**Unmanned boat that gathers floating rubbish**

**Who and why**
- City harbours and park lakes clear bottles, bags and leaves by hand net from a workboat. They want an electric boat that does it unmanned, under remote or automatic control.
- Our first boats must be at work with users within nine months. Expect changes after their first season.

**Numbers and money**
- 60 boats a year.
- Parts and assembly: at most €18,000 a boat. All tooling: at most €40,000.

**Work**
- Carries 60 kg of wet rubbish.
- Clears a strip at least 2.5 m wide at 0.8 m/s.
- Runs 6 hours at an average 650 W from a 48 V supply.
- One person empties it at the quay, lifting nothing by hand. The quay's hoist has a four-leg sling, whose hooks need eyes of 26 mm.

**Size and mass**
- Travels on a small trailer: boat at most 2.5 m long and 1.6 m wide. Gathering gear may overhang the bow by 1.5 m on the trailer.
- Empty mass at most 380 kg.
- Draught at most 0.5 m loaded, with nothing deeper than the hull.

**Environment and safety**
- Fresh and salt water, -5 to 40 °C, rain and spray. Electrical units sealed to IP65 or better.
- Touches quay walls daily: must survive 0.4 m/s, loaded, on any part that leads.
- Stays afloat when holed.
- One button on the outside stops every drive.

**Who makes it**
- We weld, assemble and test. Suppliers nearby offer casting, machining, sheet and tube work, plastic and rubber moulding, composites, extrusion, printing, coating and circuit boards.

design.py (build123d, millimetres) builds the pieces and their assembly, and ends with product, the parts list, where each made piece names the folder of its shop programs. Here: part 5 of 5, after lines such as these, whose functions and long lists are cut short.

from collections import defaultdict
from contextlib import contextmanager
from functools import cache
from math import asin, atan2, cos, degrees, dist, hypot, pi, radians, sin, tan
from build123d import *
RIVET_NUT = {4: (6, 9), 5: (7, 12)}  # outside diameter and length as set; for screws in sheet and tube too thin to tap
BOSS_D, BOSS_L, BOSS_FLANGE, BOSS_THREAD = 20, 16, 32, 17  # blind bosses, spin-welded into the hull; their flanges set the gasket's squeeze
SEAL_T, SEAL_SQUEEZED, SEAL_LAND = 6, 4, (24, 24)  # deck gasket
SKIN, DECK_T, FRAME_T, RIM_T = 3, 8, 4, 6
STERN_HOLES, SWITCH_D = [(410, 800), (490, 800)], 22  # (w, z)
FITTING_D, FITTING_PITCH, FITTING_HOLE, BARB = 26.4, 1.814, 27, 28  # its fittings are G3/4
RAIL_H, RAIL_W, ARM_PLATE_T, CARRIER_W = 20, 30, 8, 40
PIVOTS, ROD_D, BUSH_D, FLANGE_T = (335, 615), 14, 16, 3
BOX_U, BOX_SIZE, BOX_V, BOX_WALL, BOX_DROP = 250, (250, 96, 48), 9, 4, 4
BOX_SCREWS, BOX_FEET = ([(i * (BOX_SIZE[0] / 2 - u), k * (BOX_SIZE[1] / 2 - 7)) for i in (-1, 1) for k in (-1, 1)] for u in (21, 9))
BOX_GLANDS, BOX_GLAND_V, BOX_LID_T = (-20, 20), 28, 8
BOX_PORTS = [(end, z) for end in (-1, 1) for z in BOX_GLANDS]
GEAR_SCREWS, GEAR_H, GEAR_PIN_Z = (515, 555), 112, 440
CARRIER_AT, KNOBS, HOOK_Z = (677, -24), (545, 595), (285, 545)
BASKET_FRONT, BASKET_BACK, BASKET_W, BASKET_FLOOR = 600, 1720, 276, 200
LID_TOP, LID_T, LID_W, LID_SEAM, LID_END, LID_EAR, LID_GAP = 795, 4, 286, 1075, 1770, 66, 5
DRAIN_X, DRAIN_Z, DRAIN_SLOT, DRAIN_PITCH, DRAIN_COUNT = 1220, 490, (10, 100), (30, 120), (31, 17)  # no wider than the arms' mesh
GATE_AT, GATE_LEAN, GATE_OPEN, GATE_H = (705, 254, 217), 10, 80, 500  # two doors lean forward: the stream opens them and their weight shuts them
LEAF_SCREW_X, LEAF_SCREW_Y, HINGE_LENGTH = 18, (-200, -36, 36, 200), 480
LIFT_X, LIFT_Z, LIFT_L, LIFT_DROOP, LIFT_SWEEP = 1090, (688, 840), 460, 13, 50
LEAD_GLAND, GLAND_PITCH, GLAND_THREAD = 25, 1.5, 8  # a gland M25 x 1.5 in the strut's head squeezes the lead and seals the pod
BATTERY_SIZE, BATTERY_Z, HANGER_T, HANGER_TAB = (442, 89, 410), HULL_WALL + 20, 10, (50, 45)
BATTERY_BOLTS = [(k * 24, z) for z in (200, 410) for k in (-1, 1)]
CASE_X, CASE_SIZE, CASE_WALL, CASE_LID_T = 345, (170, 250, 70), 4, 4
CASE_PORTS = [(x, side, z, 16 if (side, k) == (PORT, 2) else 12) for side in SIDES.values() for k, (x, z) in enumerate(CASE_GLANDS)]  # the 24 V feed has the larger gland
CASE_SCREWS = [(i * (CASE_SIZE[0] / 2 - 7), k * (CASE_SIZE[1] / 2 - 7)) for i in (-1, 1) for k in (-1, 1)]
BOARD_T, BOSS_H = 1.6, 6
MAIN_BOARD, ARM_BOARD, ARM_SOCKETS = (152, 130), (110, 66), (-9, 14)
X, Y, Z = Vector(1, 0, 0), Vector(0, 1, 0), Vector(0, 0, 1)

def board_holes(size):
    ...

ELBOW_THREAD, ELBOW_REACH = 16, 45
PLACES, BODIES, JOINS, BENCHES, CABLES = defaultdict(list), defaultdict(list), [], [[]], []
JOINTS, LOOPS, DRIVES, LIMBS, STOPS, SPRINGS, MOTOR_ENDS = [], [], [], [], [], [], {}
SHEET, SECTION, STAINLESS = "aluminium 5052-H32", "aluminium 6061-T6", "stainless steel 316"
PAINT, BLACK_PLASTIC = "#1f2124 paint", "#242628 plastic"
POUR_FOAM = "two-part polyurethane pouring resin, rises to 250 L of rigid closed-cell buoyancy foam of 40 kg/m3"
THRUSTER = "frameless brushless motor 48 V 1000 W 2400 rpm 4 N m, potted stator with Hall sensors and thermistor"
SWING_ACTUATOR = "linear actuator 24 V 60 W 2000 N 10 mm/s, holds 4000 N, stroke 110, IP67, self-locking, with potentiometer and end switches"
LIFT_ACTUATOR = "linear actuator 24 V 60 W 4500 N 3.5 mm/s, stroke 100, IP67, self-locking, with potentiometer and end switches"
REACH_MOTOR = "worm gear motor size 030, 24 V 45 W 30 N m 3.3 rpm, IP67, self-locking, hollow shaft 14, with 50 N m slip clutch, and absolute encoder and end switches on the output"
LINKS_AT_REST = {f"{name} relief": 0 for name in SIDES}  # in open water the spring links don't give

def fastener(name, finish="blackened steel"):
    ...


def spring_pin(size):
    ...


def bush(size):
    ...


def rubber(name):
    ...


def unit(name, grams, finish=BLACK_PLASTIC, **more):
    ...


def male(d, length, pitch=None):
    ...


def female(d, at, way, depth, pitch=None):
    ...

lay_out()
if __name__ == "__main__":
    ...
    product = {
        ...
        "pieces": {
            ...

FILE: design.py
            "Relief spring": unit("die spring ISO 10243 40 x 127, blue, 63 N/mm, greased, between two washers DIN 7349 17 x 40 x 6", 520, "blue paint", material="spring steel"),
            "Plunger collar": fastener("DIN 7349 washer 13 x 30 x 6", "stainless steel"),
            "Beam dowel": fastener("ISO2338 8x24", "stainless steel"),
            "Knob screw": {**fastener("knurled knob screw M8 x 40"), "threads": [male(8, 40)]},
            "Thin nut M12": {**fastener("gland lock nut M12 x 1.5"), "threads": [female(12, (0, 0, 0), Z, 6, 1.5)]},
            "Lock nut M10": fastener("ISO7040 M10"),
            "Buffer": unit("rubber buffer 15 x 52 on a stainless stud M5 x 30", 12, "black rubber", threads=[male(5, RAIL_W)]),
            "Short buffer": unit("rubber buffer 15 x 22 on a stainless stud M5 x 30", 9, "black rubber", threads=[male(5, RAIL_W)]),
            "Anode": {"bought": "sacrificial disc anode 44 x 10", "material": "zinc", "finish": "zinc"},
            "Finishing washer": fastener("finishing washer 5.3 x 26 x 2"),
            "Hull boss": unit("spin-weld boss 20 x 16, flange 32 x 4, HDPE moulded round a blind stainless M8 insert", 22, material="HDPE", threads=[female(8, (0, 0, SEAL_SQUEEZED), -Z, BOSS_THREAD)]),
            "Skin fitting": unit("skin fitting G3/4 for hose 19, with seal", 18, material="acetal (POM)", threads=[male(FITTING_D, 14, FITTING_PITCH)]),
            "Hose elbow": unit("bulkhead elbow G3/4 for hose 19, with seal", 45, material="acetal (POM)", threads=[male(FITTING_D, ELBOW_THREAD, FITTING_PITCH)]),

            "Fitting nut": unit("back nut G3/4", 3, material="acetal (POM)", threads=[female(FITTING_D, (0, 0, 0), Z, 6, FITTING_PITCH)]),
            "Rivet nut M4": {**fastener("blind rivet nut M4, flush head", "stainless steel"), "threads": [female(4, (0, 0, -4), -Z, RIVET_NUT[4][1] - 4)]},
            "Rivet nut M5": {**fastener("blind rivet nut M5, flush head", "stainless steel"), "threads": [female(5, (0, 0, -4), -Z, RIVET_NUT[5][1] - 4)]},
            "Panel nut M22": {**fastener("panel nut M22 x 1"), "threads": [female(SWITCH_D, (0, 0, 0), Z, 6, 1)]},
            "Washer M8": fastener("ISO7089 M8"),
            "Large washer M8": fastener("DIN 6340 washer 8.4 x 23 x 4"),
            "Washer M10": fastener("ISO7089 M10"),
            "Gasket spacer": fastener("spacer washer 5.3 x 10 x 2", "stainless steel"),
            "Deck spacer": fastener("spacer washer 5.3 x 14 x 4", "stainless steel"),
            "Lip spacer": fastener("spacer washer 4.5 x 18 x 2", "stainless steel"),
            "Port hull foam": unit(POUR_FOAM, 10000, "cream plastic", material="polyurethane resin"),
            "Starboard hull foam": unit(POUR_FOAM, 10000, "cream plastic", material="polyurethane resin"),
            "Wall grommet": rubber("cable grommet 90 x 4"),
            "Cover grommet": rubber("cable grommet 40 x 3"),
            "Deck grommet": rubber("cable grommet 50 x 8"),
            "Lead gland": unit("polyamide cable gland M25 x 1.5 with O-ring, for leads of 13 to 18, IP68 to 5 bar", 22, material="PA6", threads=[male(LEAD_GLAND, GLAND_THREAD, GLAND_PITCH)]),
            "Spring pin 4x24": spring_pin("4 x 24"),
            "Spring pin 4x30": spring_pin("4 x 30"),
            "Spring pin 5x24": spring_pin("5 x 24"),
            "Spring pin 5x32": spring_pin("5 x 32"),
            "Rod bush": bush("14 x 16 x 20"),
            "Axle bush": bush("14 x 16 x 8"),
            "Hinge bush": bush("16 x 18 x 8"),
            "Basket bush": bush("16 x 18 x 10"),
            "Gate bush": bush("8 x 10 x 7"),
            "Idler shaft bush": bush("30 x 34 x 24"),
            "Lift shaft bush": bush("40 x 44 x 30"),
            "Gland M12": {"bought": "GLAND M12", "finish": BLACK_PLASTIC},
            "Gland M16": {"bought": "GLAND M16", "finish": BLACK_PLASTIC},
            "Pod O-ring": {"bought": "ORING 75x3", "material": "rubber NBR"},
            "Shaft seal": {"bought": "radial shaft lip seal 15 x 26 x 7", "material": "rubber NBR", "finish": "black rubber", "grams": 5},
            "Thruster bearing": unit("stainless sealed ball bearing S6002-2RS 15 x 32 x 9", 30, "stainless steel", material="stainless steel 420"),
            "Thruster stator": unit(THRUSTER, 1150, "copper"),
            "Thruster rotor": unit(THRUSTER, 560, "steel"),
            "Swing actuator case": unit(SWING_ACTUATOR, 1500),
            "Swing actuator rod": unit(SWING_ACTUATOR, 350, "stainless steel", threads=[female(12, (0, 0, 0), Z, 16)]),
            "Lift actuator case": unit(LIFT_ACTUATOR, 1900),
            "Lift actuator rod": unit(LIFT_ACTUATOR, 450, "stainless steel"),
            "Reach gearmotor case": unit(REACH_MOTOR, 2200, threads=[female(6, (u - PIVOTS[1], 0, end * GEAR_H / 2), -Z * end, 13) for u in GEAR_SCREWS for end in (-1, 1)]),
            "Reach gearmotor shaft": unit(REACH_MOTOR, 320, "blackened steel"),
            "Wall sensor": unit("ultrasonic distance sensor 24 V 0.5 W, IP68", 220, threads=[female(8, (u, 0, end * 17), -Z * end, 14) for u in KNOBS for end in (-1, 1)]),
            "Battery": unit("LiFePO4 battery module 48 V 50 Ah, IP67, with protection board, inner fuse and thermistor", 25000, "blue plastic", threads=[female(8, (end * BATTERY_SIZE[0] / 2, y, z - BATTERY_Z), -X * end, 15) for y, z in BATTERY_BOLTS for end in (-1, 1)]),
            "Bilge pump": unit("automatic bilge pump 48 V 25 W for hose 19, IP68", 450, "red plastic"),
            "Converter 24 V": unit("DC converter 48 V to 24 V 15 A, IP67", 900, "aluminium"),
            "Converter 12 V": unit("DC converter 48 V to 12 V 10 A, IP67", 900, "aluminium"),
            "Main fuse": unit("fuse 58 V 50 A in sealed holder, IP67", 120),
            "Fuse block": unit("sealed fuse block 58 V with fuses of 20 A, 10 A and 3 A, minus bar and 30 A ideal diode, IP67", 260),
            "Contactor": unit("sealed contactor 48 V 100 A with precharge, coil 12 V 2 W with diode", 380),
            "Thruster controller": unit("potted brushless motor controller 48 V 45 A, CAN, IP68", 850, "aluminium"),
            "Navigation computer": unit("fanless navigation computer 12 V 25 W with inertial unit, CAN and watchdog relay, IP67", 1400, "aluminium"),
            "Radio unit": unit("RTK receiver and 4G router 12 V 6 W, IP67", 650, "aluminium"),
            "Radar": unit("millimetre-wave radar 77 GHz 12 V 4 W, IP67", 200),
            "Dome camera": unit("dome camera 12 V 2 W, IP67", 60),
            "Satellite antenna": unit("GNSS mushroom antenna on a 5/8-11 stud", 320, "white plastic", threads=[male(15.9, 16, 2.31)]),
            "Antenna nut": {**fastener("nut 5/8-11"), "threads": [female(15.9, (0, 0, 0), Z, 9, 2.31)]},
            "Aerial gland": unit("deck cable gland M12 x 1.5", 20, "white plastic", threads=[male(12, 12, 1.5)]),
            "Whip antenna": unit("4G whip antenna M12 x 1.5", 35, "white plastic", threads=[male(12, 12, 1.5)]),
            "Vent plug": unit("membrane vent plug M12 x 1.5", 4, "white plastic", threads=[male(12, 12, 1.5)]),
            "Box vent": unit("membrane vent plug M12 x 1.5", 4, threads=[male(12, 12, 1.5)]),
            "Cover vent": unit("membrane vent plug M12 x 1.5", 4, threads=[male(12, 12, 1.5)]),
            "Position lamp": unit("LED position lamp 12 V 1 W, IP67, M12 x 1.5", 15, "white plastic", threads=[male(12, 14, 1.5)]),
            "Isolator": unit("battery isolator switch 48 V 100 A, IP67", 180, "red plastic", threads=[male(SWITCH_D, 12, 1)]),
            "Stop button": unit("latching emergency stop button 22 mm, 12 V 3 A, IP67", 60, "red plastic", threads=[male(SWITCH_D, 12, 1)]),
            "Charge socket": unit("four-pole charge socket 58 V 2 x 20 A with cap, IP67", 70, threads=[male(SWITCH_D, 12, 1)]),
            "Control case": unit("polycarbonate enclosure 250 x 170 x 74, IP67, base", 620, "light grey plastic", material="PC",
                threads=[female(3, (x, y, CASE_WALL + BOSS_H), -Z, 7) for x, y in board_holes(MAIN_BOARD)] + [female(4, (x, y, CASE_SIZE[2]), -Z, 12) for x, y in CASE_SCREWS]
                + [female(d, (x, side * CASE_SIZE[1] / 2, z), -Y * side, CASE_WALL, 1.5) for x, side, z, d in CASE_PORTS]),
            "Control case seal": rubber("lid seal of the enclosure 250 x 170"),
            "Control case lid": unit("polycarbonate enclosure 250 x 170 x 74, IP67, lid", 200, "light grey plastic", material="PC"),
            "Driver box": unit("die-cast enclosure 250 x 96 x 56, IP68, powder-coated, base", 680, PAINT, material="aluminium A380",
                threads=[female(3, (x, y, BOX_WALL + BOSS_H), -Z, 7) for x, y in board_holes(ARM_BOARD)] + [female(4, (x, y, BOX_SIZE[2]), -Z, 12) for x, y in BOX_SCREWS]
                + [female(12, (end * BOX_SIZE[0] / 2, y, BOX_GLAND_V), -X * end, BOX_WALL, GLAND_PITCH) for end, y in BOX_PORTS]),
            "Box seal": rubber("lid seal of the enclosure 250 x 96"),
            "Box lid": unit("die-cast enclosure 250 x 96 x 56, IP68, powder-coated, lid", 300, PAINT, material="aluminium A380"),
            "Lid hinge, fixed leaf": unit("aluminium continuous hinge 480 x 62", 170, PAINT, material=SECTION, threads=[female(4, (-LEAF_SCREW_X, y, -LID_T), -Z, 4) for y in LEAF_SCREW_Y]),
            "Lid hinge, moving leaf": unit("aluminium continuous hinge 480 x 62", 160, PAINT, material=SECTION, threads=[female(4, (LEAF_SCREW_X, y, -LID_T), -Z, 4) for y in LEAF_SCREW_Y]),
        },
        "bodies": BODIES,
        "joins": JOINS,
        "joints": JOINTS,
        "loops": LOOPS,
        "stops": STOPS,
        "springs": SPRINGS,
        "limbs": LIMBS,
        "drives": DRIVES,
        "tools": [{"on": "Basket floor-1", "at": [DRAIN_X, 0, BASKET_FLOOR + SKIN], "payload_kg": 60}],
        "balances": True,
        # 48 V, 45 A a side: battery plus - 50 A fuse - isolator - contactor - thruster controller - battery minus, in single cores of 16 mm2;
        #     controller - stator by 3 x 6 mm2 with Hall and thermistor wires. The plus poles of the two packs never meet: an isolator kills its side.
        # Fuse block, one a side, on cores of 6 mm2: converter 10 A (2 x 1.5 mm2); ahead of the isolator, bilge pump 3 A (2 x 0.75 mm2) and
        #     charging 20 A (2 x 2.5 mm2). Each pack is charged from its own two poles of the socket, through a diode; the minus poles meet there.
        # 24 V, 15 A: converter behind the port contactor - main board (2 x 2.5 mm2). Its four bridges (3 A each, 0.5 mm2) feed the swing and lift
        #     actuators and read their potentiometers; 24 V and CAN go on to each arm board, which drives the reach motor (2.5 A) and reads its
        #     absolute encoder, its end switches and the wall sensor. Lift and arms run in turn, so 11 A is the most.
        # 12 V, 10 A: converter ahead of the starboard contactor - computer (2 x 1.5 mm2), which feeds radio, radar, camera and lamps.
        # Stop circuit, 12 V, 0.4 A: the computer's watchdog relay - stop button - both contactor coils. It cuts every drive.
        # CAN: arm boards - main board - computer - starboard thruster controller - port thruster controller.
        "cables": CABLES,
        "order": BENCHES[0],
        "show": [
            {"move": {"port swing": 20, "starboard swing": 49, "port reach": -50, "starboard reach": -57, "port propeller": 720, "starboard propeller": 720,
                      "port gate": GATE_OPEN, "starboard gate": GATE_OPEN, **LINKS_AT_REST}, "seconds": 1.4},
            {"move": {"port swing": -21, "starboard swing": 8, "port propeller": 1440, "starboard propeller": 1440, "port rollers": 360, **LINKS_AT_REST}, "seconds": 1.1},
            {"move": {"port reach": 40, "starboard reach": 33, "port gate": 0, "starboard gate": 0, "lift": LIFT_SWEEP}, "seconds": 1.3},
            {"move": {"hoist": 580}, "seconds": 0.9},
            {"move": {"lid": 110}, "seconds": 0.6},
            {"move": {"lid": 0, "hoist": 0}, "seconds": 0.9},
            {"move": {"lift": 0, "port swing": 0, "starboard swing": 0, "port reach": 0, "starboard reach": 0, **LINKS_AT_REST}, "seconds": 1.1},
        ],
        # grams is the nominal empty mass; the pieces add up to 340 kg. ip is that of the sealed units; bridge and side bodies drain
        "spec": {"grams": 320000, "volts": 48, "watts": 650, "ip": 65, "run_hours": 6, "use": "outdoor, wet"},
    }
